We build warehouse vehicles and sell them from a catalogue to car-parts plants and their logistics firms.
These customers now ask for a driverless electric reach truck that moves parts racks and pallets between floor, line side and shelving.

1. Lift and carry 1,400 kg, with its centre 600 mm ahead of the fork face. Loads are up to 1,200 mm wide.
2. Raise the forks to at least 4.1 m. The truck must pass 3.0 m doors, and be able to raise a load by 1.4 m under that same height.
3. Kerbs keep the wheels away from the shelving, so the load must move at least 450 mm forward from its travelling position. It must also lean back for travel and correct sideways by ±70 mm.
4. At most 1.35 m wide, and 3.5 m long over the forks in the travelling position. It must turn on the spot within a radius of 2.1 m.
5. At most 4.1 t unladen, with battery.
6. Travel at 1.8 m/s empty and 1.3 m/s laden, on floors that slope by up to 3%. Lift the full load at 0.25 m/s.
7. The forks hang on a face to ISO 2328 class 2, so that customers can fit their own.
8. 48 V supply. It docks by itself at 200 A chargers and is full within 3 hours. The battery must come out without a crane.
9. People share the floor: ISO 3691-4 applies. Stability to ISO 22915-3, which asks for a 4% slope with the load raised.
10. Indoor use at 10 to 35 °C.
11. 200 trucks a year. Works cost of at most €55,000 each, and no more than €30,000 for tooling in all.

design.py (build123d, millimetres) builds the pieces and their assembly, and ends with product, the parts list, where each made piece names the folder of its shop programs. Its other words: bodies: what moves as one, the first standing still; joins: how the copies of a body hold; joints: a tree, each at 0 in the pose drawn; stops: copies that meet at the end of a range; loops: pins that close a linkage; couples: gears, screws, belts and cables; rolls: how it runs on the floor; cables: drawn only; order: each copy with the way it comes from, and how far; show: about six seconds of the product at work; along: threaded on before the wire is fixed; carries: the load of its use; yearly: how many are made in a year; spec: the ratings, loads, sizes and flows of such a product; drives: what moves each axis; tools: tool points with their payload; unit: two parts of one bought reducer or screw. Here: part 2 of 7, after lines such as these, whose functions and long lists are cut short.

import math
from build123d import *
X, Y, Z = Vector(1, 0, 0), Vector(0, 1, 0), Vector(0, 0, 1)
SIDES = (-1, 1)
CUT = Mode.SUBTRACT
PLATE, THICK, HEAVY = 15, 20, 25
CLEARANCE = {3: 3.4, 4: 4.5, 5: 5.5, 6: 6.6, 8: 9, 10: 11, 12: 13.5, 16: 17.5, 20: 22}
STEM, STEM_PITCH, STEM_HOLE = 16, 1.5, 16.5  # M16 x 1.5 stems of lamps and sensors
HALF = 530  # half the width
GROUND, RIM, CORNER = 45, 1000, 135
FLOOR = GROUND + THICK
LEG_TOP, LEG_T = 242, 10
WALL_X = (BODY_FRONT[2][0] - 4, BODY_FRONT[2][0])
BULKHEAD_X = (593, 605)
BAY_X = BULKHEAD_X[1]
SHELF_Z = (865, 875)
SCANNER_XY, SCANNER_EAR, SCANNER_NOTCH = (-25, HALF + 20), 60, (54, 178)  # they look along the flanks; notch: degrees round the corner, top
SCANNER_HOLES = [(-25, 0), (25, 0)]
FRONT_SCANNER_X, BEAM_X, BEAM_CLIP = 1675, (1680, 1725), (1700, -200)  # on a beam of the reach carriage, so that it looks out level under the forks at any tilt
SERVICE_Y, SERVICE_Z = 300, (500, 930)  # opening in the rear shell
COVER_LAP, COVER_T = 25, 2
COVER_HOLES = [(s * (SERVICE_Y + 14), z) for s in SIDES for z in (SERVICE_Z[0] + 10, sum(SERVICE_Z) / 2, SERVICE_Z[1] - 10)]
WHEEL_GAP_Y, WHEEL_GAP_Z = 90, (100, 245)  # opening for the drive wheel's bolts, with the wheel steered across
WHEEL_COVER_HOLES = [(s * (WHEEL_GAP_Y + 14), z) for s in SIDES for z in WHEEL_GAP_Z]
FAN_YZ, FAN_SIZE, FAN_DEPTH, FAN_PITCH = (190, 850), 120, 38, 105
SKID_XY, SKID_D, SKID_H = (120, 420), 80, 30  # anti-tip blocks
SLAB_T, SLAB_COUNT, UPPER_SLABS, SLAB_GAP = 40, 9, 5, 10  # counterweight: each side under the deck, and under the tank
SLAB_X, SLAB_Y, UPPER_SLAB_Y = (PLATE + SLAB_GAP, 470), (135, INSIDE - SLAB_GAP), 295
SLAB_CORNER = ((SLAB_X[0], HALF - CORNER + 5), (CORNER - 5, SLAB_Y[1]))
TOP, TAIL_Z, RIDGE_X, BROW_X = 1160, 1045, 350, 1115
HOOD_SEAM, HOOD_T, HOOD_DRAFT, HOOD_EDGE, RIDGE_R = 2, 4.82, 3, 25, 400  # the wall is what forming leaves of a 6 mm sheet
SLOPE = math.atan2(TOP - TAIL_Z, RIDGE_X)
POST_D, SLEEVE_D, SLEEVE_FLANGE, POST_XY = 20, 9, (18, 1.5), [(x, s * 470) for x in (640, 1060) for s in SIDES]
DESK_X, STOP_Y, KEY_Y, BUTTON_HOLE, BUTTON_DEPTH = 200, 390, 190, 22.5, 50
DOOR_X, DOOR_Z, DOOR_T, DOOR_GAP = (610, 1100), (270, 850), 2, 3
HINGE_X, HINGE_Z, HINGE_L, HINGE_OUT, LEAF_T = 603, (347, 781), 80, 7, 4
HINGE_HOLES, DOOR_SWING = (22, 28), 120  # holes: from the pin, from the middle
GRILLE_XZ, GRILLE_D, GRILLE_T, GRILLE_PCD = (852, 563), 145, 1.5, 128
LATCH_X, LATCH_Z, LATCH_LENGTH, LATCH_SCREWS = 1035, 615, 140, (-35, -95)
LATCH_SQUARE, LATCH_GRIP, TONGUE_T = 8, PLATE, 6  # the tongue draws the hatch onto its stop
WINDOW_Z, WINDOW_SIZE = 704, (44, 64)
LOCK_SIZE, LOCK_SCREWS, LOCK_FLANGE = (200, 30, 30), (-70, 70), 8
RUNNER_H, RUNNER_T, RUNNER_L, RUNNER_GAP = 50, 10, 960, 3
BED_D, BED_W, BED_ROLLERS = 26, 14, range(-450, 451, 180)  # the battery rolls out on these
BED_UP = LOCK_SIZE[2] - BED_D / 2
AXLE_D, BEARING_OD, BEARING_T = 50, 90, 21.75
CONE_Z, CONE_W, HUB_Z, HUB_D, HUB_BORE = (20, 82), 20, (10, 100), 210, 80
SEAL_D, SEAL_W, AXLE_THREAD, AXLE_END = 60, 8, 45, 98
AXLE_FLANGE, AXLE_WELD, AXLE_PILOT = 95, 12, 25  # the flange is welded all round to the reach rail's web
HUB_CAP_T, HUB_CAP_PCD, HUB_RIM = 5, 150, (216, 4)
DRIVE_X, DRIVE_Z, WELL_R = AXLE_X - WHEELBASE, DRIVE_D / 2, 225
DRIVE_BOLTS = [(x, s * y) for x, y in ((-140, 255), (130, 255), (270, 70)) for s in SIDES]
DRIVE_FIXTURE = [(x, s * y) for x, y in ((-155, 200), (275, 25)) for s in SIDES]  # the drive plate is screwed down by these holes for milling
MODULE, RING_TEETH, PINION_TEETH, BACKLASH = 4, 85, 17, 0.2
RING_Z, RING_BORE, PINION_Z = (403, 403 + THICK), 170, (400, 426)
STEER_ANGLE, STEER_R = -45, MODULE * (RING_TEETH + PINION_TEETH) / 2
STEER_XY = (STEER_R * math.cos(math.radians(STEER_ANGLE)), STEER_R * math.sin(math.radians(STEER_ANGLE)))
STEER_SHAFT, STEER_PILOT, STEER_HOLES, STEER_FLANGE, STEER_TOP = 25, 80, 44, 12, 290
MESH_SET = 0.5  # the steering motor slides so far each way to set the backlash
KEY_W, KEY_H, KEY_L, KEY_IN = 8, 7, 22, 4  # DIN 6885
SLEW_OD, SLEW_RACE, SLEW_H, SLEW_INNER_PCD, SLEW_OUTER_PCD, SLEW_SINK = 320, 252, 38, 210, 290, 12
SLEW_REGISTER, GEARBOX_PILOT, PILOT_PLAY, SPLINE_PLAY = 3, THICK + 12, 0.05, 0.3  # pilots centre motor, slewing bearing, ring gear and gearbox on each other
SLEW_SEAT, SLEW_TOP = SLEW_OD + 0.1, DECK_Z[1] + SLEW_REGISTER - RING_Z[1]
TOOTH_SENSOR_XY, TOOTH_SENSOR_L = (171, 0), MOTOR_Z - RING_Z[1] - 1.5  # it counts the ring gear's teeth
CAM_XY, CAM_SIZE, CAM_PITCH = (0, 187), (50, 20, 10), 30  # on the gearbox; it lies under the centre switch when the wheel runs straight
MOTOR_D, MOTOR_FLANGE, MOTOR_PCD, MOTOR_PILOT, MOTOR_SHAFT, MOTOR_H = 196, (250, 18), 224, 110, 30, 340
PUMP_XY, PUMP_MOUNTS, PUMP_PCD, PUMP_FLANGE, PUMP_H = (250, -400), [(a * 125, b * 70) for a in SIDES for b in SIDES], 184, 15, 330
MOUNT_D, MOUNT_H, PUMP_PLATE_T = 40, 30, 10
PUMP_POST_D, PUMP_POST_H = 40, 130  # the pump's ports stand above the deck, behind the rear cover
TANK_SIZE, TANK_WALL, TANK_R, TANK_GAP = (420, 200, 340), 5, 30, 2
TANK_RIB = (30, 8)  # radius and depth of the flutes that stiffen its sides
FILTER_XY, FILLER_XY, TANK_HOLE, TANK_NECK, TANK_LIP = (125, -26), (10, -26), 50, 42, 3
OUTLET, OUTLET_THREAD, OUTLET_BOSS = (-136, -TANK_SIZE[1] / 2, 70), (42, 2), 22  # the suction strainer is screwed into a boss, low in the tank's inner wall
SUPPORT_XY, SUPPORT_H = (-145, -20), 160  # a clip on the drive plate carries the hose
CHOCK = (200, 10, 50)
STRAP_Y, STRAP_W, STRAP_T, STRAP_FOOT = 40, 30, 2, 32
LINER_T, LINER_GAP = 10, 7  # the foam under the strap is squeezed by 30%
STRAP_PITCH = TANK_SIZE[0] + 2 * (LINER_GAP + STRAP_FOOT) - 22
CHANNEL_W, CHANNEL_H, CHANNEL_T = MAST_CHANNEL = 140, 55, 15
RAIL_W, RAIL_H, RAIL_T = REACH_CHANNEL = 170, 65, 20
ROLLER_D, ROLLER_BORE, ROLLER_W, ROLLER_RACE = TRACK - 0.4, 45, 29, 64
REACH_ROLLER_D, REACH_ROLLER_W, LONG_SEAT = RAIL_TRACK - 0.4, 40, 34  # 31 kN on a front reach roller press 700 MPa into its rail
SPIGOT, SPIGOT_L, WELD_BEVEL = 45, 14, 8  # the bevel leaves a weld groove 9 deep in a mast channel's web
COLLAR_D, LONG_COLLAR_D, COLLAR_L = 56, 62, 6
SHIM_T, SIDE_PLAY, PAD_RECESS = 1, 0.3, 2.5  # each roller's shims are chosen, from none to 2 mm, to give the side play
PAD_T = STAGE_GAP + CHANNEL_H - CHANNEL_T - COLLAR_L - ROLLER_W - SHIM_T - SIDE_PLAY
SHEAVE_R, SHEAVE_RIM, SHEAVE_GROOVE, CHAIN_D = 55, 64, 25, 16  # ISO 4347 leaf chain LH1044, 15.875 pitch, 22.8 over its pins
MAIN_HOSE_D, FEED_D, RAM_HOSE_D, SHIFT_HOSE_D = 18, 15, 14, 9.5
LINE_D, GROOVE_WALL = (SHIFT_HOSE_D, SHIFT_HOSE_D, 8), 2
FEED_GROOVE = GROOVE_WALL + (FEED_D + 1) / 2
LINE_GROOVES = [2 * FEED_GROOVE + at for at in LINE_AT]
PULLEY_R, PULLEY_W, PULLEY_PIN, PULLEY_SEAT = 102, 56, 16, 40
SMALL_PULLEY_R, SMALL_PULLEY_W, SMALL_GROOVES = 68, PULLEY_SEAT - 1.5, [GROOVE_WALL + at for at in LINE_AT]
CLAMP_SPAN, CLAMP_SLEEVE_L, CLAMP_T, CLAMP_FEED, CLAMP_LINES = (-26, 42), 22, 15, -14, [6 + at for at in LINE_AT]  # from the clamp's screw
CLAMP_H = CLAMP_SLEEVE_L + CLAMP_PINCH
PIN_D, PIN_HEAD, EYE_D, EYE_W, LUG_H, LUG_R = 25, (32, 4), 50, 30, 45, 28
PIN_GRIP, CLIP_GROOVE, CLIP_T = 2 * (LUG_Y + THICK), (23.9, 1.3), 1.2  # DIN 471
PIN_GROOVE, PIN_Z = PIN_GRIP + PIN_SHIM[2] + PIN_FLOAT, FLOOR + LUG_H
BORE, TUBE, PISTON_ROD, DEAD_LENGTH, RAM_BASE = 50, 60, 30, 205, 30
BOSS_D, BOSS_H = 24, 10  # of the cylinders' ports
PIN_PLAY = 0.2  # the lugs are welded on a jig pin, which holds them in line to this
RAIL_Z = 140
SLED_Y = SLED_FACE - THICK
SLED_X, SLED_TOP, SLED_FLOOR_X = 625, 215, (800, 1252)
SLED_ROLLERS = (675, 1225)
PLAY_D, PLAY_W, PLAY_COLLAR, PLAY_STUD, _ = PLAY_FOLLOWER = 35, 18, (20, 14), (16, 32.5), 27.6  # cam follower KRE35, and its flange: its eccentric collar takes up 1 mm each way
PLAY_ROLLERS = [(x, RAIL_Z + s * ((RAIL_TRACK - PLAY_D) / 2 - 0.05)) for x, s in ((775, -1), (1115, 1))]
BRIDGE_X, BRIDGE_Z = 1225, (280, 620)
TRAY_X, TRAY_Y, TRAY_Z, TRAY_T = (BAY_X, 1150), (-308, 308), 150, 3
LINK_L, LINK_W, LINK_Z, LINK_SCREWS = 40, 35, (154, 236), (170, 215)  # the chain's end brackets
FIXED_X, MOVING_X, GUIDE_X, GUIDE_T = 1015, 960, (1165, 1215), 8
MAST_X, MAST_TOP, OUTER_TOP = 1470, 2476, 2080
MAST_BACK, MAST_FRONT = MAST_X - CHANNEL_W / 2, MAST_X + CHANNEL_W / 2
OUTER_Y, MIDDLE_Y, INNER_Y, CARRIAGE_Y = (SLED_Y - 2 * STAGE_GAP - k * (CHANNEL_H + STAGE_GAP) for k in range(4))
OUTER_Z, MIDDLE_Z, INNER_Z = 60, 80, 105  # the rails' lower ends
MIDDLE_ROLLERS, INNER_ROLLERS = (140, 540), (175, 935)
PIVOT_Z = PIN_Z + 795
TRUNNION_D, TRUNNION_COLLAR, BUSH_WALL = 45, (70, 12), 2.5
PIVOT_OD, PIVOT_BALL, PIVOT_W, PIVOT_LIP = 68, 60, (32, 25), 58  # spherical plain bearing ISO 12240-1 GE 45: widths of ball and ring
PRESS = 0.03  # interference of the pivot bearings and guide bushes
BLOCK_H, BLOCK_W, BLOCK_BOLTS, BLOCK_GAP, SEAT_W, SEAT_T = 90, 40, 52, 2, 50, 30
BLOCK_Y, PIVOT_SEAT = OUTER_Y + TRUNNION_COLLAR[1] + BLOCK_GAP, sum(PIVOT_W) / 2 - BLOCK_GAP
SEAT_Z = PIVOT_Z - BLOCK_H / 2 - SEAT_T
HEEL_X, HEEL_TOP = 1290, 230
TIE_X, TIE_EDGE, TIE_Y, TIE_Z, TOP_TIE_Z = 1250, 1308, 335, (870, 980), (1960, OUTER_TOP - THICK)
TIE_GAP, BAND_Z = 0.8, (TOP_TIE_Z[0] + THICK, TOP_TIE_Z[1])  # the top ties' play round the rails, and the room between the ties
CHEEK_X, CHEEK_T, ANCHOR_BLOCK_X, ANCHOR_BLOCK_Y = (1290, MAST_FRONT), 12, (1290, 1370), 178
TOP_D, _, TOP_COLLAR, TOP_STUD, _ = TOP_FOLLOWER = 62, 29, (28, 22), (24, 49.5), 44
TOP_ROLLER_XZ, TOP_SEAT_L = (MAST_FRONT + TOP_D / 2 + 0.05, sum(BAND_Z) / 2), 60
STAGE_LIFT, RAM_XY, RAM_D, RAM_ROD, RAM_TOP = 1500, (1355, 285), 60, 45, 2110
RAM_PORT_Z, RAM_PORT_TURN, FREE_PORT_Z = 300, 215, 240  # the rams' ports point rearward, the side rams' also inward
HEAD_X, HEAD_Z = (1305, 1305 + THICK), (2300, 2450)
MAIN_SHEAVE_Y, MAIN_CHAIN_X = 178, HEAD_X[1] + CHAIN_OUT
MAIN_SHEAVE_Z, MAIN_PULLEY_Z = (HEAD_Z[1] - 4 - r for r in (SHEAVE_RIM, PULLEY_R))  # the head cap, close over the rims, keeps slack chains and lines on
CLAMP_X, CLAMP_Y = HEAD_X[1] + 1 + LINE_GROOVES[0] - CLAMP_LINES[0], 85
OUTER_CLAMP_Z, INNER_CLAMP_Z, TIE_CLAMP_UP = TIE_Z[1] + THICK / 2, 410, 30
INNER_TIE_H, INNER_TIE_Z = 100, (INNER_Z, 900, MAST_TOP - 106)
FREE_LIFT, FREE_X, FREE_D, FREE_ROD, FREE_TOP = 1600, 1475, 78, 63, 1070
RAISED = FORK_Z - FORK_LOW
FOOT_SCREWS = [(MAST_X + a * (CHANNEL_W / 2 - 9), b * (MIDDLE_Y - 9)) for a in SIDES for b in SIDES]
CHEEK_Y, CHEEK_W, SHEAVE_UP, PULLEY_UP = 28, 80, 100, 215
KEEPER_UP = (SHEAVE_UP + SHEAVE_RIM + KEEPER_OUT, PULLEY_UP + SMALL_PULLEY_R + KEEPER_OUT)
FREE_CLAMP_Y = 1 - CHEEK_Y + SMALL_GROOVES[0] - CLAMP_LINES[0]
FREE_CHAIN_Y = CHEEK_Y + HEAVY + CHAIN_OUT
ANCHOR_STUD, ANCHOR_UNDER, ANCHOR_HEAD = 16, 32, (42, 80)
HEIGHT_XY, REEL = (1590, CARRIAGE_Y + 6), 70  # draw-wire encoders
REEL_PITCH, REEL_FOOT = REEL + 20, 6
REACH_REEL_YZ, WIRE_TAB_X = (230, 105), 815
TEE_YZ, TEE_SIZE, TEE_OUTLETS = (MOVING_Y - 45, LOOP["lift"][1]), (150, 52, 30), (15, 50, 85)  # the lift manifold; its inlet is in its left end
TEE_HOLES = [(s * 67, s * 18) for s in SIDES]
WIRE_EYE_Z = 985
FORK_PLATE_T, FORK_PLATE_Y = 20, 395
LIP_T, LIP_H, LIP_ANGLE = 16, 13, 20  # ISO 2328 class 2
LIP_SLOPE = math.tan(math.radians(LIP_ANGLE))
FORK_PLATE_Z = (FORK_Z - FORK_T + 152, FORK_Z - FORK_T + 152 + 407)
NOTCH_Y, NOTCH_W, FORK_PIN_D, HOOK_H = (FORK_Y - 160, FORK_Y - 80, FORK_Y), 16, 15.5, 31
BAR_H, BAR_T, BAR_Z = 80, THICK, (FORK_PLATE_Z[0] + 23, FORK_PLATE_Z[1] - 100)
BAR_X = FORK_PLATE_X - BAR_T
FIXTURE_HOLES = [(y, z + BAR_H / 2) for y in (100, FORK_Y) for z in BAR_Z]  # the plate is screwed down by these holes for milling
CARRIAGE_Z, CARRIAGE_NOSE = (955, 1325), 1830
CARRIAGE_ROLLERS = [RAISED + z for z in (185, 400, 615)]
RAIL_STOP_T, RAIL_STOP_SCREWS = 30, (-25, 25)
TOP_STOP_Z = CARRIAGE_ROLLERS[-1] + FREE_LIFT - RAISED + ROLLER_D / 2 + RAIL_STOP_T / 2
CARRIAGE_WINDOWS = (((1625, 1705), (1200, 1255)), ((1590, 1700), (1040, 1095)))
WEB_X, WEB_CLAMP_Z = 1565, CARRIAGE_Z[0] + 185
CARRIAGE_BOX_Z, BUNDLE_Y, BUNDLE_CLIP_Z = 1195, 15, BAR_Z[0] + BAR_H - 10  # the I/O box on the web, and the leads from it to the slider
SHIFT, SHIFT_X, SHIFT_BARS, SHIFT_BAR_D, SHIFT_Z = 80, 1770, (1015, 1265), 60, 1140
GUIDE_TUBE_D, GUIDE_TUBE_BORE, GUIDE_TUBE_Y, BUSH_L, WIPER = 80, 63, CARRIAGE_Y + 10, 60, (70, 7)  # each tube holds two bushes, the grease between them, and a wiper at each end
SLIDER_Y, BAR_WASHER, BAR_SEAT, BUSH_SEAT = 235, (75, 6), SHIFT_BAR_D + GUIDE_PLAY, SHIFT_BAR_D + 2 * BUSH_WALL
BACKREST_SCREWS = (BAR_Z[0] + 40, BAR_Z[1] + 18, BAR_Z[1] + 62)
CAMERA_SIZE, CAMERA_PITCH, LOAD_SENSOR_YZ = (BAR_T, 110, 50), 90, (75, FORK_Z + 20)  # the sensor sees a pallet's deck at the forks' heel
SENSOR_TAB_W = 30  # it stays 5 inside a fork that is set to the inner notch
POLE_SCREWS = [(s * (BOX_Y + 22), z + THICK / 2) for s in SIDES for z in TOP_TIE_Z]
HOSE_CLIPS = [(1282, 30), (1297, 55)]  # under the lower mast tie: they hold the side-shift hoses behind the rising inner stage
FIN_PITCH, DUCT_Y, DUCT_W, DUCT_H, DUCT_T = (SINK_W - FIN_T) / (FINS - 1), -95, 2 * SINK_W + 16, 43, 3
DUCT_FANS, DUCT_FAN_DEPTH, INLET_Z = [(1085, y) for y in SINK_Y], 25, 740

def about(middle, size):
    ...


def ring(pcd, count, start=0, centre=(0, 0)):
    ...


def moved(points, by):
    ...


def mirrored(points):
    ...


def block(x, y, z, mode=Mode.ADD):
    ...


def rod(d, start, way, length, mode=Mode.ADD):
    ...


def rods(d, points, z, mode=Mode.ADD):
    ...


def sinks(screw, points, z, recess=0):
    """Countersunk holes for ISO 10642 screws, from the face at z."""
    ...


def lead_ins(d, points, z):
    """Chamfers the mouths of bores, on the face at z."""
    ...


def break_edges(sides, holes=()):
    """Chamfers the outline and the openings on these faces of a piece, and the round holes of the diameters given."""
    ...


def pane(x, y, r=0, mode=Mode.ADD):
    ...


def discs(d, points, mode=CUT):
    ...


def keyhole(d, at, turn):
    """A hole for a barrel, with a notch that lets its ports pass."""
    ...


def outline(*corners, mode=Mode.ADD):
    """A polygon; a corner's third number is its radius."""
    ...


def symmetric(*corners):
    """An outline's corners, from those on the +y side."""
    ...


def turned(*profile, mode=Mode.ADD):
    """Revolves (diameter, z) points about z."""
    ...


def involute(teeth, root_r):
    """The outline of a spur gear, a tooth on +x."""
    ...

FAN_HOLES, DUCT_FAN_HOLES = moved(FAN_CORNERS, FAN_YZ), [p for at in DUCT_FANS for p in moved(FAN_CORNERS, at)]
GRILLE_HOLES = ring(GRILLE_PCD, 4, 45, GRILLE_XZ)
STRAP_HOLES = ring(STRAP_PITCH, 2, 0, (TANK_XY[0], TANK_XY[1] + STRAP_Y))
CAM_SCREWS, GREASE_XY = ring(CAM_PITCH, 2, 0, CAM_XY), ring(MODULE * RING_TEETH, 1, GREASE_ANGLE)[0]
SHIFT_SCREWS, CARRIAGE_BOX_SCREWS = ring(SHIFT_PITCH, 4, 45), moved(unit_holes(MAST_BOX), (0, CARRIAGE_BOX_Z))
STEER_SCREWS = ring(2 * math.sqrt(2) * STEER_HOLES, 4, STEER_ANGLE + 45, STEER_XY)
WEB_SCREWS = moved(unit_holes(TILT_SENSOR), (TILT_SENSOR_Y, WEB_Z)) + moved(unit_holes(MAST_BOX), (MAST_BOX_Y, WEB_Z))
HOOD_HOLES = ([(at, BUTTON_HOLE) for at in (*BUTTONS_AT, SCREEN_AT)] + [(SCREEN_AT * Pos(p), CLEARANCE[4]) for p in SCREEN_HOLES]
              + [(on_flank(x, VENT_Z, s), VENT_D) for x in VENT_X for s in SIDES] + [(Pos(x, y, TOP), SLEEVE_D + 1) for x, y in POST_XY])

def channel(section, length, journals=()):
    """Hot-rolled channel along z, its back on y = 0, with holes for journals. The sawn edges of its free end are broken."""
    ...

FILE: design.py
def make_runner():
    """Carries a row of the battery's rollers, and guides its side."""
    with BuildPart() as bar:
        block(about(0, RUNNER_L), (0, RUNNER_H), (-RUNNER_T, 0))
        rods(10, [(x, BED_UP) for x in BED_ROLLERS], (-RUNNER_T, 0), CUT)
    return bar.part


def make_battery_lock():
    with BuildPart() as bar:
        block(about(0, LOCK_SIZE[0]), about(0, LOCK_SIZE[1]), (0, LOCK_SIZE[2]))
        rods(CLEARANCE[10], [(x, 0) for x in LOCK_SCREWS], (0, LOCK_SIZE[2]), CUT)
    return bar.part


def make_hood_post():
    height = TOP - HOOD_T - SHELF_Z[1]
    with BuildPart() as post:
        rod(POST_D, (0, 0, 0), Z, height)
        rod(6, (0, 0, height), -Z, 16, CUT)
    return post.part


def make_slab():
    with BuildPart() as slab:
        with BuildSketch():
            outline((SLAB_X[0], SLAB_Y[0]), *SLAB_CORNER, (SLAB_X[1], SLAB_Y[1], 25), (SLAB_X[1], SLAB_Y[0]))
            discs(2 * WELL_R + 14, [(DRIVE_X, 0)])
            discs(100, [(DRIVE_X + STEER_XY[0], -STEER_XY[1])])
        extrude(amount=SLAB_T)
    return slab.part


def make_upper_slab():
    with BuildPart() as slab:
        with BuildSketch():
            front = BULKHEAD_X[0] - SLAB_GAP
            outline((SLAB_X[0], UPPER_SLAB_Y), *SLAB_CORNER, (front, SLAB_Y[1], 25), (front, UPPER_SLAB_Y, 25))
        extrude(amount=SLAB_T)
        rods(8, STRAP_HOLES, (SLAB_T - 18, SLAB_T), CUT)
    return slab.part


def make_anti_tip_block():
    with BuildPart() as skid:
        turned((CLEARANCE[12], 0), (SKID_D - 2, 0), (SKID_D, 1), (SKID_D, SKID_H - 5), (SKID_D - 10, SKID_H), (20, SKID_H), (20, SKID_H - 15), (CLEARANCE[12], SKID_H - 15))
    return skid.part


# ---- Covers
def hood_body(inset):
    """The hood's outside, or with an inset the room under it."""
    draft, lean, high = math.radians(HOOD_DRAFT), math.atan2(WALL_X[1] - BROW_X, TOP - RIM), TOP - RIM + 20
    tail = TAIL_Z - inset / math.cos(SLOPE)
    with BuildPart() as body:
        for rise in (0, high):
            side, front = inset + rise * math.tan(draft), WALL_X[1] - inset / math.cos(lean) - rise * math.tan(lean)
            with BuildSketch(Plane.XY.offset(RIM + rise)):
                outline(*symmetric((side, HALF - side, CORNER - side), (front, HALF - side, HOOD_EDGE + 10 - inset)))
        loft(ruled=True)
        with BuildSketch(Plane.XZ):
            outline((-50, RIM - 50), (2 * BROW_X, RIM - 50), (2 * BROW_X, TOP - inset), ((TOP - inset - tail) / math.tan(SLOPE), TOP - inset, RIDGE_R - inset), (-50, tail - 50 * math.tan(SLOPE)))
        extrude(amount=HALF + 10, both=True, mode=Mode.INTERSECT)
        edges = [e for e in body.edges() if e.bounding_box().min.Z > RIM + 10]
        fillet([e for e in edges if e.length < 2 * HALF - CORNER or not 100 < e.center().X < RIDGE_X + 100], HOOD_EDGE - inset)
    return body.part


def make_hood():
    skin, room = hood_body(0), hood_body(HOOD_T)
    with BuildPart() as hood:
        add(skin)
        add(room, mode=CUT)
        split(bisect_by=Plane.XY.offset(RIM + HOOD_SEAM))
        for place, d in HOOD_HOLES:
            with Locations(place):
                Cylinder(d / 2, 3 * HOOD_T, mode=CUT)
    return hood.part


def make_rear_cover():
    with BuildPart() as cover:
        with BuildSketch():
            pane(about(0, 2 * (SERVICE_Y + COVER_LAP)), (SERVICE_Z[0] - COVER_LAP, SERVICE_Z[1] + COVER_LAP), 30)
            discs(CLEARANCE[6], COVER_HOLES)
            discs(CLEARANCE[4], FAN_HOLES)
            with Locations(FAN_YZ, (-FAN_YZ[0], FAN_YZ[1])):
                with GridLocations(0, 14, 1, 7):
                    SlotOverall(88, 8, mode=CUT)
            with Locations((0, SERVICE_Z[0] + 80)):
                with GridLocations(160, 18, 3, 5):
                    SlotOverall(130, 8, mode=CUT)
        extrude(amount=COVER_T)
        break_edges(cover.faces().filter_by(Plane.XY))
    return cover.part


def make_wheel_cover():
    with BuildPart() as cover:
        with BuildSketch():
            pane(about(0, 2 * (WHEEL_GAP_Y + COVER_LAP)), (WHEEL_GAP_Z[0] - COVER_LAP, WHEEL_GAP_Z[1] + COVER_LAP), 20)
            discs(CLEARANCE[6], WHEEL_COVER_HOLES)
        extrude(amount=COVER_T)
    return cover.part


def trough(span, depth, t, r):
    """A sheet bent up at both ends of span, its outside on y = 0."""
    outline((span[0], 0, r + t), (span[1], 0, r + t), (span[1], depth), (span[1] - t, depth), (span[1] - t, t, r), (span[0] + t, t, r), (span[0] + t, depth), (span[0], depth))


def make_hose_tray():
    """Its underside is z = 0."""
    with BuildPart() as tray:
        with BuildSketch(Plane.YZ.offset(TRAY_X[0])):
            trough(TRAY_Y, LEG_TOP - TRAY_Z, TRAY_T, TRAY_T)
        extrude(amount=TRAY_X[1] - TRAY_X[0])
    return tray.part


def make_air_duct():
    """Hangs under the shelf, from the front wall to the bulkhead; its underside is z = 0."""
    with BuildPart() as duct:
        with BuildSketch(Plane.YZ.offset(BAY_X)):
            trough(about(DUCT_Y, DUCT_W), DUCT_H, DUCT_T, DUCT_T)
        extrude(amount=WALL_X[0] - BAY_X)
        rods(FAN_SIZE - 6, DUCT_FANS, (0, DUCT_T), CUT)
        rods(4, DUCT_FAN_HOLES, (0, DUCT_T), CUT)
    return duct.part


def make_hatch():
    """A shallow tray; its face is z = 0 and its flanges point to -z."""
    bend = 2 * DOOR_T
    with BuildPart() as door:
        with BuildSketch(Plane((0, DOOR_Z[0] + bend, 0), x_dir=X, z_dir=Y)):
            trough(DOOR_X, PLATE, DOOR_T, DOOR_T)
        extrude(amount=DOOR_Z[1] - DOOR_Z[0] - 2 * bend)
        with BuildSketch(Plane((DOOR_X[1] - bend, 0, 0), x_dir=Y, z_dir=-X)):
            trough(DOOR_Z, PLATE, DOOR_T, DOOR_T)
        extrude(amount=DOOR_X[1] - DOOR_X[0] - 2 * bend)
        with BuildSketch():
            discs(CLEARANCE[5], [(HINGE_X + HINGE_HOLES[0], z + s * HINGE_HOLES[1]) for z in HINGE_Z for s in SIDES], Mode.ADD)
            discs(GRILLE_PCD - 18, [GRILLE_XZ], Mode.ADD)
            discs(CLEARANCE[4], GRILLE_HOLES + [(LATCH_X, LATCH_Z + z) for z in LATCH_SCREWS], Mode.ADD)
            discs(BUTTON_HOLE, [(LATCH_X, LATCH_Z)], Mode.ADD)
            pane(about(LATCH_X, WINDOW_SIZE[0] - 14), about(WINDOW_Z, WINDOW_SIZE[1] - 14), 3)
        extrude(amount=-DOOR_T, mode=CUT)
    return door.part


def make_grille():
    with BuildPart() as grille:
        with BuildSketch():
            Circle(GRILLE_D / 2)
            discs(CLEARANCE[4], ring(GRILLE_PCD, 4, 45))
            for y in range(-42, 43, 14):
                with Locations((0, y)):
                    SlotOverall(round(2 * math.sqrt(52**2 - y**2)), 3, mode=CUT)
        extrude(amount=GRILLE_T)
    return grille.part


def make_gauge_window():
    with BuildPart() as window:
        with BuildSketch():
            RectangleRounded(*WINDOW_SIZE, 5)
        extrude(amount=3)
    return window.part


def make_tongue():
    with BuildPart() as tongue:
        with BuildSketch():
            pane((-12, DOOR_X[1] - LATCH_X + 18), (-12, 12), 8)
            Rectangle(LATCH_SQUARE + 0.2, LATCH_SQUARE + 0.2, mode=CUT)
        extrude(amount=TONGUE_T)
    return tongue.part


def make_hatch_stop():
    with BuildPart() as stop:
        with BuildSketch():
            pane((DOOR_X[1] - 12, DOOR_X[1] + 28), about(DOOR_Z[0] + 200, 60), 3)
        extrude(amount=TONGUE_T)
    return stop.part


# ---- Load wheels
def make_stub_axle():
    seat, thread, fit, back = AXLE_D - 0.02, AXLE_THREAD, AXLE_PILOT - 0.1, -LEG_T - RAIL_T / 2
    with BuildPart() as axle:
        turned((0, back), (fit - 2, back), (fit, back + 1), (fit, -LEG_T), (AXLE_FLANGE, -LEG_T), (AXLE_FLANGE, 7), (AXLE_FLANGE - 2, 8), (SEAL_D, 8), (SEAL_D, CONE_Z[0] - 1), (SEAL_D - 2, CONE_Z[0]), (seat, CONE_Z[0]),
               (seat, CONE_Z[1] - 4), (seat - 2, CONE_Z[1] - 3), (thread - 2.4, CONE_Z[1] - 3), (thread - 2.4, CONE_Z[1]), (thread, CONE_Z[1]), (thread, AXLE_END - 1.2), (thread - 2.4, AXLE_END), (0, AXLE_END))
    return axle.part


def make_wheel_hub():
    (low, high), cups, seat = HUB_Z, (CONE_Z[0] + BEARING_T, CONE_Z[1] - BEARING_T), BEARING_OD - 0.02
    with BuildPart() as hub:
        turned((seat + 2, low), (HUB_RIM[0] - 2, low), (HUB_RIM[0], low + 1), (HUB_RIM[0], low + HUB_RIM[1]), (HUB_D, low + HUB_RIM[1]), (HUB_D, high - 1), (HUB_D - 2, high), (seat + 2, high), (seat, high - 1), (seat, cups[1]),
               (HUB_BORE, cups[1]), (HUB_BORE, cups[0]), (seat, cups[0]), (seat, low + 1))
        rods(6, ring(HUB_CAP_PCD, 4, 45), (high - 14, high), CUT)
    return hub.part


def make_hub_cap():
    """Shuts the greased hub on a film of sealant, and keeps the tyre's band on."""
    with BuildPart() as cap:
        rod(HUB_RIM[0], (0, 0, 0), Z, HUB_CAP_T)
        rods(CLEARANCE[6], ring(HUB_CAP_PCD, 4, 45), (0, HUB_CAP_T), CUT)
    return cap.part


# ---- Drive unit and hydraulic supply
def make_drive_plate():
    with BuildPart() as plate:
        with BuildSketch():
            outline(*symmetric((-180, 285, 25), (160, 285, 25), (300, 110, 25)))
            discs(MOTOR_PILOT, [(0, 0)])
            discs(STEM, [TOOTH_SENSOR_XY, CAM_XY])
            discs(6, [GREASE_XY])
            discs(10, [SUPPORT_XY])
            discs(STEER_PILOT + 2 * MESH_SET, [STEER_XY])
            discs(CLEARANCE[16], DRIVE_BOLTS)
            discs(CLEARANCE[8], DRIVE_FIXTURE)
            discs(CLEARANCE[10], ring(SLEW_OUTER_PCD, 8, 22.5))
            discs(12, ring(MOTOR_PCD, 4))
            discs(8, STEER_SCREWS)
        extrude(amount=HEAVY)
        turned((0, 0), (SLEW_SEAT + 1, 0), (SLEW_SEAT, 0.5), (SLEW_SEAT, SLEW_REGISTER), (0, SLEW_REGISTER), mode=CUT)
    return plate.part


def lead_in_bore(d, length, stock=0):
    """stock is left on the diameter."""
    return [(d + 2, 0), (d - stock, 1 + stock / 2), (d - stock, length - 1 - stock / 2), (d + 2, length)]


def make_ring_gear():
    teeth = involute(RING_TEETH, 0.8)
    with BuildPart() as gear:
        extrude(teeth, THICK, dir=Z)
        turned((0, 0), *lead_in_bore(RING_BORE, THICK), (0, THICK), mode=CUT)
        rods(CLEARANCE[10], ring(SLEW_INNER_PCD, 8, 22.5 - STEER_ANGLE), (0, THICK), CUT)
    return gear.part


def make_pinion():
    teeth, width = involute(PINION_TEETH, 1.8), PINION_Z[1] - PINION_Z[0]
    with BuildPart() as pinion:
        extrude(teeth, width, dir=Z)
        turned((0, 0), *lead_in_bore(STEER_SHAFT, width), (0, width), mode=CUT)
        block((0, STEER_SHAFT / 2 + KEY_H - KEY_IN + 0.3), about(0, KEY_W), (0, width), CUT)
    return pinion.part


def make_centre_cam():
    with BuildPart() as cam:
        block(about(0, CAM_SIZE[0]), about(0, CAM_SIZE[1]), (0, CAM_SIZE[2]))
        sinks(6, ring(CAM_PITCH, 2), CAM_SIZE[2])
    return cam.part


def make_pump_plate():
    with BuildPart() as plate:
        with BuildSketch():
            pane(about(0, 290), about(0, 196), 30)
            discs(140, [(0, 0)])
            discs(CLEARANCE[8], PUMP_MOUNTS)
            discs(8, ring(PUMP_PCD, 4, 45))
        extrude(amount=PUMP_PLATE_T)
    return plate.part


def make_pump_post():
    with BuildPart() as post:
        rod(PUMP_POST_D, (0, 0, 0), Z, PUMP_POST_H)
        rod(8, (0, 0, PUMP_POST_H), -Z, 22, CUT)
    return post.part


def tank_body(inset):
    with BuildPart() as body:
        block(about(0, TANK_SIZE[0] - 2 * inset), about(0, TANK_SIZE[1] - 2 * inset), (inset, TANK_SIZE[2] - inset))
        fillet(body.edges(), TANK_R - inset)
        rods(2 * (TANK_RIB[0] + inset), mirrored([(s * TANK_SIZE[0] / 6, TANK_SIZE[1] / 2 + TANK_RIB[0] - TANK_RIB[1]) for s in SIDES]), (0, TANK_SIZE[2]), CUT)
    return body.part


def make_tank():
    skin, room = tank_body(0), tank_body(TANK_WALL)
    with BuildPart() as tank:
        add(skin)
        add(room, mode=CUT)
        rods(TANK_HOLE, [FILTER_XY, FILLER_XY], about(TANK_SIZE[2], 4 * TANK_WALL), CUT)
        rod(TANK_HOLE, OUTLET, Y, 2 * TANK_WALL, CUT)
    return tank.part


def make_tank_chock():
    with BuildPart() as bar:
        block(about(0, CHOCK[0]), (-CHOCK[1], 0), (0, CHOCK[2]))
    return bar.part


def make_tank_strap():
    """Lies over the tank's length, with a foot at each end."""
    x, top, r, t = TANK_SIZE[0] / 2 + LINER_GAP, TANK_SIZE[2] + LINER_GAP, TANK_R + LINER_GAP, STRAP_T
    half = [(x + STRAP_FOOT, 0), (x + STRAP_FOOT, t), (x + t, t, t), (x + t, top + t, r + t)], [(x, top, r), (x, 0, 2 * t)]
    flip = lambda corners: [(-c[0], *c[1:]) for c in corners[::-1]]
    with BuildPart() as strap:
        with BuildSketch(Plane.XZ):
            outline(*half[0], *flip(half[0]), *flip(half[1]), *half[1])
        extrude(amount=STRAP_W / 2, both=True)
        rods(CLEARANCE[8], ring(STRAP_PITCH, 2), (0, t), CUT)
    return strap.part


# ---- Rollers, pins and lugs
def weld_spigot():
    fit = SPIGOT - 0.2
    return [(0, -SPIGOT_L), (fit - 2 * WELD_BEVEL, -SPIGOT_L), (fit, WELD_BEVEL - SPIGOT_L), (fit, 0)]


def make_journal(seat=ROLLER_W, collar=COLLAR_D):
    end = COLLAR_L + seat - 0.2
    with BuildPart() as journal:
        turned(*weld_spigot(), (collar, 0), (collar, COLLAR_L), (ROLLER_BORE, COLLAR_L), (ROLLER_BORE, end - 1), (ROLLER_BORE - 2, end), (0, end))
        rod(8, (0, 0, end), -Z, 16, CUT)
    return journal.part


def make_long_journal():
    """For the reach rollers and the sheaves."""
    return make_journal(LONG_SEAT, LONG_COLLAR_D)


def make_side_pad():
    """Holds a roller on its journal, and takes side thrust on the channel's bare, greased web; it may wear by 2 mm before its screw comes near."""
    with BuildPart() as pad:
        turned((0, 0), (COLLAR_D, 0), (COLLAR_D, PAD_T - 1), (COLLAR_D - 2, PAD_T), (0, PAD_T))
        sinks(8, [(0, 0)], PAD_T, PAD_RECESS)
    return pad.part


def make_pad_shim():
    with BuildPart() as shim:
        with BuildSketch():
            Circle(COLLAR_D / 2)
            Circle(CLEARANCE[8] / 2, mode=CUT)
        extrude(amount=SHIM_T)
    return shim.part


def pulley_grooves(radius, lines):
    """From, to and root diameter of a groove for each line: (diameter, middle)."""
    return [(*about(middle, d + 1), 2 * (radius - d)) for d, middle in lines]


PULLEY_GROOVES = pulley_grooves(PULLEY_R, [(FEED_D, FEED_GROOVE), *zip(LINE_D, LINE_GROOVES)])
SMALL_PULLEY_GROOVES = pulley_grooves(SMALL_PULLEY_R, zip(LINE_D, SMALL_GROOVES))


def pulley(radius, width, grooves):
    rim, bore = 2 * radius, PULLEY_PIN + 0.2
    turned((bore, 0), (rim, 0), *[p for a, b, root in grooves for p in ((rim, a), (root, a), (root, b), (rim, b))], (rim, width), (bore, width))


def make_hose_pulley():
    with BuildPart() as wheel:
        pulley(PULLEY_R, PULLEY_W, PULLEY_GROOVES)
        rods(26, [(0, 0)], (SMALL_PULLEY_W, PULLEY_W), CUT)
    return wheel.part


def make_crosshead_pulley():
    with BuildPart() as wheel:
        pulley(SMALL_PULLEY_R, SMALL_PULLEY_W, SMALL_PULLEY_GROOVES)
    return wheel.part


def make_lug():
    with BuildPart() as lug:
        with BuildSketch():
            pane((-LUG_R, LUG_R), (-LUG_H, 0))
            Circle(LUG_R)
        extrude(amount=THICK / 2, both=True)
        lead_ins(PIN_D, [(0, 0)], THICK / 2)
    return lug.part


def make_pin():
    d, (head, high), groove = PIN_D - PIN_PLAY, PIN_HEAD, PIN_GROOVE
    with BuildPart() as pin:
        turned((0, -high), (head - 1, -high), (head, 0.5 - high), (head, 0), (d, 0), (d, groove), (CLIP_GROOVE[0], groove), (CLIP_GROOVE[0], groove + CLIP_GROOVE[1]),
               (d, groove + CLIP_GROOVE[1]), (d, groove + 4.5), (d - 2, groove + 5.5), (0, groove + 5.5))
    return pin.part


# ---- Reach carriage
def make_reach_side():
    toe = BEAM_X[1] + 10  # it carries the scanner beam
    with BuildPart() as plate:
        with BuildSketch():
            outline((SLED_X, GROUND, 15), (toe, GROUND, 8), (toe, GROUND + 40, 15), (MAST_FRONT, GROUND + 100, 40), (MAST_FRONT, SEAT_Z), (MAST_BACK, SEAT_Z), (BRIDGE_X, BRIDGE_Z[1] + 10, 30),
                    (BRIDGE_X, SLED_TOP, 60), (SLED_X, SLED_TOP, 15))
            discs(SPIGOT, [(x, RAIL_Z) for x in SLED_ROLLERS])
            discs(PLAY_COLLAR[0], PLAY_ROLLERS)
        extrude(amount=THICK)
        break_edges(plate.faces().filter_by(Plane.XY))
    return plate.part


def make_reach_floor():
    with BuildPart() as plate:
        with BuildSketch():
            pane(SLED_FLOOR_X, (-SLED_Y, SLED_Y))
            pane((SLED_FLOOR_X[0] - 50, SLED_FLOOR_X[1] - 115), (-125, 125), 15, CUT)
        extrude(amount=THICK)
        break_edges(plate.faces().filter_by(Plane.XY))
    return plate.part


def make_scanner_beam():
    """Joins the reach sides' toes ahead of the mast's foot, which swings clear of it."""
    with BuildPart() as beam:
        with BuildSketch():
            pane(BEAM_X, (-SLED_Y, SLED_Y))
            discs(2 * SCANNER_EAR, [(FRONT_SCANNER_X, 0)], Mode.ADD)
            discs(CLEARANCE[6], moved(SCANNER_HOLES, (FRONT_SCANNER_X, 0)))
            discs(6, [BEAM_CLIP])
        extrude(amount=THICK)
        break_edges(beam.faces().filter_by(Plane.XY))
    return beam.part


def make_reach_bridge():
    with BuildPart() as plate:
        with BuildSketch():
            pane((-SLED_Y, SLED_Y), BRIDGE_Z)
            pane(about(0, 2 * SLED_Y - 180), (BRIDGE_Z[0] + 100, BRIDGE_Z[1] - 100), 25, CUT)
        extrude(amount=PLATE)
        break_edges(plate.faces().filter_by(Plane.XY))
    return plate.part


def make_hose_guide():
    """Reaches back over the tray, and carries the energy chain's moving end."""
    back, low, high = MOVING_X - LINK_L / 2, LINK_Z[0] + 4, LINK_Z[1] - 4
    with BuildPart() as plate:
        with BuildSketch():
            outline((GUIDE_X[0], FLOOR), (GUIDE_X[1], FLOOR), (GUIDE_X[1], high, 20), (back, high, 5), (back, low, 5), (GUIDE_X[0], low, 8))
            discs(CLEARANCE[5], [(MOVING_X, z) for z in LINK_SCREWS])
        extrude(amount=GUIDE_T)
    return plate.part


def tab(middle, span, d, holes, width=40):
    """A length of flat bar, with holes along its middle."""
    with BuildPart() as bar:
        block(about(middle, width), span, (0, GUIDE_T))
        rods(d, [(middle, y) for y in holes], (0, GUIDE_T), CUT)
    return bar.part


def make_chain_post():  # for the energy chain's fixed end
    return tab(FIXED_X, (TRAY_Z + TRAY_T, LINK_Z[1] - 4), CLEARANCE[5], LINK_SCREWS)


def make_wire_tab():  # for the reach encoder's wire
    return tab(REACH_REEL_YZ[0], (FLOOR, REACH_REEL_YZ[1] + 15), 6, REACH_REEL_YZ[1:])


def make_sensor_tab():  # for the load sensor
    return tab(LOAD_SENSOR_YZ[0], (LOAD_SENSOR_YZ[1] - 20, BAR_Z[0]), STEM, LOAD_SENSOR_YZ[1:], SENSOR_TAB_W)

def make_hose_clamp():
    """Squeezes the mast's lines by 0.5 against the face on y = 0: one on the outer mast, two on the inner stage, one on the carriage."""
    with BuildPart() as clamp:
        with BuildSketch():
            pane(CLAMP_SPAN, (0, CLAMP_H))
            for x, d in ((CLAMP_FEED, FEED_D), *zip(CLAMP_LINES, LINE_D)):
                with Locations((x, 0)):
                    SlotOverall(2 * d - 1, d, rotation=90, mode=CUT)
        extrude(amount=CLAMP_T / 2, both=True)
        rod(SLEEVE_D + 0.2, (0, 0, 0), Y, CLAMP_H, CUT)
    return clamp.part


def make_outer_clamp_bracket():
    with BuildPart() as bar:
        block((TIE_EDGE, CLAMP_X + CLAMP_SPAN[1]), about(OUTER_CLAMP_Z, THICK), (0, GUIDE_T))
        rods(6, [(CLAMP_X, OUTER_CLAMP_Z)], (0, GUIDE_T), CUT)
    return bar.part


def make_inner_clamp_bracket():
    back, front, low, top = CLAMP_X + CLAMP_SPAN[0], MAST_BACK - PLATE, INNER_Z + 30, INNER_CLAMP_Z + 15
    with BuildPart() as plate:
        with BuildSketch():
            outline((front - 30, low, 5), (front, low), (front, top, 5), (back, top, 5), (back, top - 40, 10))
            discs(6, [(CLAMP_X, INNER_CLAMP_Z)])
        extrude(amount=GUIDE_T)
    return plate.part


def make_block_seat():
    with BuildPart() as seat:
        block(about(0, CHANNEL_W), about(0, SEAT_W), (0, SEAT_T))
        rods(16, ring(2 * BLOCK_BOLTS, 2), (0, SEAT_T), CUT)
    return seat.part


def make_pivot_block():
    with BuildPart() as pillow:
        block(about(0, CHANNEL_W), about(0, BLOCK_H), (0, BLOCK_W))
        rod(PIVOT_LIP, (0, 0, 0), Z, BLOCK_W, CUT)
        rod(PIVOT_OD, (0, 0, BLOCK_W), -Z, PIVOT_SEAT, CUT)
        chamfer(pillow.edges().filter_by(GeomType.CIRCLE).sort_by(Axis.Z)[-1], 1)
        for s in SIDES:
            rod(CLEARANCE[16], (s * BLOCK_BOLTS, BLOCK_H / 2, BLOCK_W / 2), -Y, BLOCK_H, CUT)
    return pillow.part


# ---- Mast
def make_outer_rail():
    with BuildPart() as rail:
        channel(MAST_CHANNEL, OUTER_TOP - OUTER_Z, [PIVOT_Z - OUTER_Z])
    return rail.part


def make_middle_rail():
    with BuildPart() as rail:
        channel(MAST_CHANNEL, MAST_TOP - MIDDLE_Z, [z - MIDDLE_Z for z in MIDDLE_ROLLERS])
        rods(8, [(x - MAST_X, MIDDLE_Y - y) for x, y in FOOT_SCREWS if y > 0], (0, 18), CUT)
    return rail.part


def make_inner_rail():
    with BuildPart() as rail:
        channel(MAST_CHANNEL, MAST_TOP - INNER_Z, [z - INNER_Z for z in INNER_ROLLERS])
        for x in RAIL_STOP_SCREWS:
            rod(10, (x, 0, TOP_STOP_Z - INNER_Z), Y, CHANNEL_T, CUT)
    return rail.part


def make_trunnion():
    d, (collar, wide) = TRUNNION_D + PRESS, TRUNNION_COLLAR
    end = wide + PIVOT_W[0] + 2
    with BuildPart() as pin:
        turned(*weld_spigot(), (collar, 0), (collar, wide), (d, wide), (d, end - 1), (d - 2, end), (0, end))
    return pin.part


def make_outer_foot():  # drawn upside down, with the countersinks for the rams' screws on top
    with BuildPart() as foot:
        with BuildSketch():
            pane((HEEL_X, MAST_FRONT), (-OUTER_Y, OUTER_Y))
            pane((MAST_X, HEIGHT_XY[0] + 45), about(-HEIGHT_XY[1], REEL_PITCH + 30), 10)
            pane((HEEL_X + 35, MAST_FRONT - 45), (-150, 150), 15, CUT)  # the inner stage's chain anchors dip into it
            discs(5, moved(ring(REEL_PITCH, 2, 90), (HEIGHT_XY[0], -HEIGHT_XY[1])))
        extrude(amount=THICK)
        sinks(12, mirrored([RAM_XY]), THICK)
        break_edges(foot.faces().filter_by(Plane.XY))
    return foot.part


def make_heel_plate():
    with BuildPart() as plate:
        with BuildSketch():
            outline((-OUTER_Y, OUTER_Z), (OUTER_Y, OUTER_Z), (OUTER_Y, HEEL_TOP, 20), (-OUTER_Y, HEEL_TOP, 20))
            discs(6, moved([(-y, z) for y, z in TEE_HOLES], TEE_YZ))
        extrude(amount=THICK)
        break_edges(plate.faces().filter_by(Plane.XY))
    return plate.part


def mast_tie(top):
    """A bow behind the outer rails that lets the stages pass; at the top it also wraps the rails."""
    tips, front = OUTER_Y - CHANNEL_H, MAST_FRONT + TOP_SEAT_L + 6
    hook = [(front, TIE_Y, 45), (front, tips), (MAST_FRONT + TIE_GAP, tips), (MAST_FRONT + TIE_GAP, OUTER_Y + TIE_GAP), (MAST_BACK, OUTER_Y + TIE_GAP)]
    butt = [(MAST_BACK - 15, TIE_Y), (MAST_BACK, OUTER_Y)]
    with BuildPart() as tie:
        with BuildSketch():
            outline(*symmetric((TIE_X, TIE_Y, 50), *(hook if top else butt), (MAST_BACK, tips), (MAST_BACK - 20, tips - 20), (MAST_BACK - 20, 165, 12), (TIE_EDGE, 165, 20)))
            for s in SIDES:
                keyhole(RAM_D, (RAM_XY[0], s * RAM_XY[1]), s * RAM_PORT_TURN)
            if top:
                discs(CLEARANCE[ANCHOR_STUD], mirrored([(MAIN_CHAIN_X, MAIN_SHEAVE_Y + SHEAVE_R)]))
        extrude(amount=THICK)
        for s in SIDES if top else ():
            rod(8, (TIE_X, s * POLE_SCREWS[-1][0], THICK / 2), X, 16, CUT)
        if not top:
            rods(6, HOSE_CLIPS, (0, 12), CUT)
        break_edges(tie.faces().filter_by(Plane.XY))
    return tie.part


def make_mast_tie():
    return mast_tie(False)


def make_top_tie():
    return mast_tie(True)


def make_tie_cheek():
    with BuildPart() as bar:
        block(CHEEK_X, BAND_Z, (0, CHEEK_T))
    return bar.part


def make_anchor_block():
    with BuildPart() as bar:
        block(ANCHOR_BLOCK_X, BAND_Z, (0, THICK))
    return bar.part


def make_top_roller_seat():
    with BuildPart() as seat:
        block((MAST_FRONT - TOP_ROLLER_XZ[0], MAST_FRONT + TOP_SEAT_L - TOP_ROLLER_XZ[0]), about(0, BAND_Z[1] - BAND_Z[0]), (-HEAVY, 0))
        lead_ins(TOP_COLLAR[0], [(0, 0)], 0)
    return seat.part


def make_tie_web():
    with BuildPart() as web:
        with BuildSketch():
            pane(about(0, 2 * TIE_Y - 100), (TIE_Z[0] + THICK, TIE_Z[1]))
            discs(5, WEB_SCREWS)
        extrude(amount=10)
    return web.part


def make_middle_foot():
    with BuildPart() as foot:
        with BuildSketch():
            pane((MAST_BACK - 6, MAST_FRONT + 6), (-MIDDLE_Y - 3, MIDDLE_Y + 3), 10)
            pane(about(MAST_X, 80), about(0, 2 * INNER_Y - 40), 25, CUT)
        extrude(amount=PLATE)
        sinks(8, FOOT_SCREWS, PLATE)
        break_edges(foot.faces().filter_by(Plane.XY))
    return foot.part


def make_head_plate():
    with BuildPart() as plate:
        with BuildSketch():
            pane((-MIDDLE_Y, MIDDLE_Y), HEAD_Z)
            discs(SPIGOT, [(s * MAIN_SHEAVE_Y, MAIN_SHEAVE_Z) for s in SIDES])
            discs(12, [(0, MAIN_PULLEY_Z)])
        extrude(amount=THICK)
        break_edges(plate.faces().filter_by(Plane.XY), [SPIGOT])
    return plate.part


def make_head_gusset():
    with BuildPart() as plate:
        with BuildSketch():
            pane((HEAD_X[1], MAST_BACK), HEAD_Z)
        extrude(amount=10)
    return plate.part


def make_head_cap():
    tips, end = MIDDLE_Y - CHANNEL_H, RAM_XY[1] + 30
    with BuildPart() as cap:
        with BuildSketch():
            outline(*symmetric((HEAD_X[0], end, 25), (MAST_BACK, end, 25), (MAST_BACK, tips), (MAST_BACK - 20, tips)))
        extrude(amount=THICK)
        sinks(12, mirrored([RAM_XY]), THICK)
        break_edges(cap.faces().filter_by(Plane.XY))
    return cap.part


def make_inner_foot():
    lug = MAIN_SHEAVE_Y - SHEAVE_R + 25
    with BuildPart() as foot:
        with BuildSketch():
            outline(*symmetric((MAIN_CHAIN_X - 25, lug, 20), (MAST_BACK, lug), (MAST_BACK, INNER_Y), (MAST_FRONT, INNER_Y)))
            pane((MAIN_CHAIN_X - 60, MAST_BACK - PLATE), (45 - lug, lug - 45), 8, CUT)
            discs(CLEARANCE[ANCHOR_STUD], mirrored([(MAIN_CHAIN_X, MAIN_SHEAVE_Y - SHEAVE_R)]))
        extrude(amount=THICK)
        sinks(12, [(FREE_X, 0)], THICK)
        break_edges(foot.faces().filter_by(Plane.XY))
    return foot.part


def make_inner_tie():
    with BuildPart() as bar:
        block((0, PLATE), (-INNER_Y, INNER_Y), (0, INNER_TIE_H))
        rod(6, (0, FREE_CLAMP_Y, TIE_CLAMP_UP), X, PLATE, CUT)  # for the hose clamp on the middle one
    return bar.part


def make_ram_yoke():
    """Steadies the free-lift ram and anchors its chains; the ram's port and the carriage's lines pass the slot."""
    with BuildPart() as yoke:
        with BuildSketch():
            outline(*symmetric((MAST_BACK - PLATE, 102), (FREE_X - 20, 102, 20), (FREE_X + 24, 55)))
            discs(FREE_D + 1, [(FREE_X, 0)])
            pane((MAST_BACK - 3, FREE_X), (-27, BOSS_D / 2 + 1), 5, CUT)
            discs(CLEARANCE[ANCHOR_STUD], mirrored([(FREE_X - SHEAVE_R, FREE_CHAIN_Y)]))
        extrude(amount=THICK)
    return yoke.part


def make_crosshead_base():
    with BuildPart() as base:
        with BuildSketch():
            Rectangle(CHEEK_W, 2 * (CHEEK_Y + HEAVY))
        extrude(amount=HEAVY)
        sinks(12, [(0, 0)], HEAVY)
    return base.part


def crosshead_cheek(keepers):
    top = keepers[-1] + 20
    with BuildPart() as cheek:
        with BuildSketch():
            outline((-CHEEK_W / 2, HEAVY), (CHEEK_W / 2, HEAVY), (CHEEK_W / 2, top, 25), (-CHEEK_W / 2, top, 25))
            discs(SPIGOT, [(0, SHEAVE_UP)])
            discs(10, [(0, z) for z in keepers])
            if top > PULLEY_UP:
                discs(12, [(0, PULLEY_UP)])
        extrude(amount=HEAVY)
    return cheek.part


def make_crosshead_cheek():
    return crosshead_cheek(KEEPER_UP[:1])


def make_crosshead_post():
    return crosshead_cheek(KEEPER_UP)


# ---- Fork carriage and slider
def make_carriage_side():
    back, front, top = MAST_X - 55, MAST_X + 55, CARRIAGE_ROLLERS[-1] + 50
    with BuildPart() as plate:
        with BuildSketch():
            outline((back, INNER_Z + RAISED, 20), (front, INNER_Z + RAISED, 20), (front, CARRIAGE_Z[0], 15), (CARRIAGE_NOSE, CARRIAGE_Z[0], 40), (CARRIAGE_NOSE, CARRIAGE_Z[1], 40),
                    (front, CARRIAGE_Z[1], 25), (front, top, 25), (back, top, 25))
            for x, z in CARRIAGE_WINDOWS:
                pane(x, z, 15, CUT)
            discs(SPIGOT, [(MAST_X, z) for z in CARRIAGE_ROLLERS])
            discs(GUIDE_TUBE_D + 0.4, [(SHIFT_X, z) for z in SHIFT_BARS])
            keyhole(TUBE, (SHIFT_X, SHIFT_Z), 90)
            discs(8, moved(SHIFT_SCREWS, (SHIFT_X, SHIFT_Z)))
            discs(6, [(HEIGHT_XY[0], WIRE_EYE_Z)])
        extrude(amount=HEAVY)
        break_edges(plate.faces().filter_by(Plane.XY))
    return plate.part


def guide_tube_profile(stock=0):
    """At each end a wiper's seat and a bush's, each with a lead-in; stock is left on their diameters."""
    (wiper, deep), seat = WIPER, BUSH_SEAT
    end = [(GUIDE_TUBE_D, 0), (wiper + 2, 0), (wiper - stock, 1 + stock / 2), (wiper - stock, deep),
           (seat + 2, deep), (seat - stock, deep + 1 + stock / 2), (seat - stock, deep + BUSH_L), (GUIDE_TUBE_BORE, deep + BUSH_L)]
    return [(d, z - GUIDE_TUBE_Y) for d, z in end] + [(d, GUIDE_TUBE_Y - z) for d, z in end[::-1]]


def make_guide_tube():
    with BuildPart() as tube:
        turned(*guide_tube_profile())
        rod(6, (0, 0, 0), X, GUIDE_TUBE_D, CUT)  # for the grease nipple
    return tube.part


def make_carriage_web():
    with BuildPart() as plate:
        with BuildSketch():
            pane(about(0, 2 * (CARRIAGE_Y - HEAVY)), CARRIAGE_Z)
            pane((-40, 50), (CARRIAGE_Z[0] + 70, CARRIAGE_Z[0] + 150), 15, CUT)
            discs(6, [(FREE_CLAMP_Y, WEB_CLAMP_Z)])
            discs(5, CARRIAGE_BOX_SCREWS)
        extrude(amount=THICK)
        break_edges(plate.faces().filter_by(Plane.XY))
    return plate.part


def make_anchor_plate():
    with BuildPart() as plate:
        with BuildSketch():
            pane((FREE_X + 30, WEB_X), about(0, 2 * (CARRIAGE_Y - HEAVY)))
            discs(FREE_D + 12, [(FREE_X, 0)])
            discs(CLEARANCE[ANCHOR_STUD], mirrored([(FREE_X + SHEAVE_R, FREE_CHAIN_Y)]))
        extrude(amount=THICK)
    return plate.part


def fork_plate(side):  # in two halves, which the mill can take
    """ISO 2328 class 2 face: a fork hooks over its bevelled lips, and the fork's latch pin drops into a notch."""
    low, high = FORK_PLATE_Z
    relief = FORK_PLATE_T - LIP_T
    with BuildPart() as plate:
        with BuildSketch():
            outline((0, low), (side * FORK_PLATE_Y, low, 5), (side * FORK_PLATE_Y, high, 5), (0, high))
            pane((side * 30, side * (SLIDER_Y - 10)), (BAR_Z[0] + BAR_H + 10, BAR_Z[1] - 10), 20, CUT)
            for y in NOTCH_Y:
                pane(about(side * y, NOTCH_W), (high - LIP_H - 1, high), mode=CUT)
            discs(CLEARANCE[8], [(side * y, z) for y, z in FIXTURE_HOLES])
        extrude(amount=FORK_PLATE_T)
        break_edges(plate.faces().filter_by(Plane.XY))
        with BuildSketch(Plane.YZ):
            for edge, inward in ((low, 1), (high, -1)):
                outline((edge, 0), (edge + inward * relief / LIP_SLOPE, 0), (edge, relief))
        extrude(amount=FORK_PLATE_Y, both=True, mode=CUT)
    return plate.part


def make_fork_plate():  # the right half
    return fork_plate(-1)


def make_left_fork_plate():
    return fork_plate(1)


def fork_bar(screws, camera):
    with BuildPart() as bar:
        block(about(0, BAR_T), (-FORK_PLATE_Y, FORK_PLATE_Y), (0, BAR_H))
        for s in SIDES:
            for z in screws:
                rod(10, (0, s * FORK_PLATE_Y, z), -s * Y, 20, CUT)
            if camera:
                rod(6, (0, s * CAMERA_PITCH / 2, 0), Z, 14, CUT)
        if camera:
            rod(6, (-BAR_T / 2, BUNDLE_Y, BUNDLE_CLIP_Z - BAR_Z[0]), X, BAR_T, CUT)
    return bar.part


def make_lower_fork_bar():
    return fork_bar([BACKREST_SCREWS[0] - BAR_Z[0]], True)


def make_upper_fork_bar():
    return fork_bar([z - BAR_Z[1] for z in BACKREST_SCREWS[1:]], False)


def make_slider_cheek():
    with BuildPart() as plate:
        with BuildSketch():
            outline((SHIFT_X - 52, FORK_PLATE_Z[0], 45), (BAR_X, FORK_PLATE_Z[0]), (BAR_X, BAR_Z[1] + BAR_H - 10), (SHIFT_X - 52, CARRIAGE_Z[1], 45))
            discs(CLEARANCE[16], [(SHIFT_X, SHIFT_Z)])
        extrude(amount=HEAVY)
        lead_ins(BAR_SEAT, [(SHIFT_X, z) for z in SHIFT_BARS], HEAVY)
        break_edges(plate.faces().filter_by(Plane.XY))
    return plate.part


def make_guide_bar():
    length = 2 * (SLIDER_Y + HEAVY)
    with BuildPart() as bar:
        rod(SHIFT_BAR_D, (0, 0, 0), Z, length)
        chamfer(bar.edges().filter_by(GeomType.CIRCLE), 1)
        rod(8, (0, 0, 0), Z, 18, CUT)
        rod(8, (0, 0, length), -Z, 18, CUT)
    return bar.part


def make_bar_washer():
    with BuildPart() as washer:
        rod(BAR_WASHER[0], (0, 0, 0), Z, BAR_WASHER[1])
        sinks(8, [(0, 0)], BAR_WASHER[1])
    return washer.part
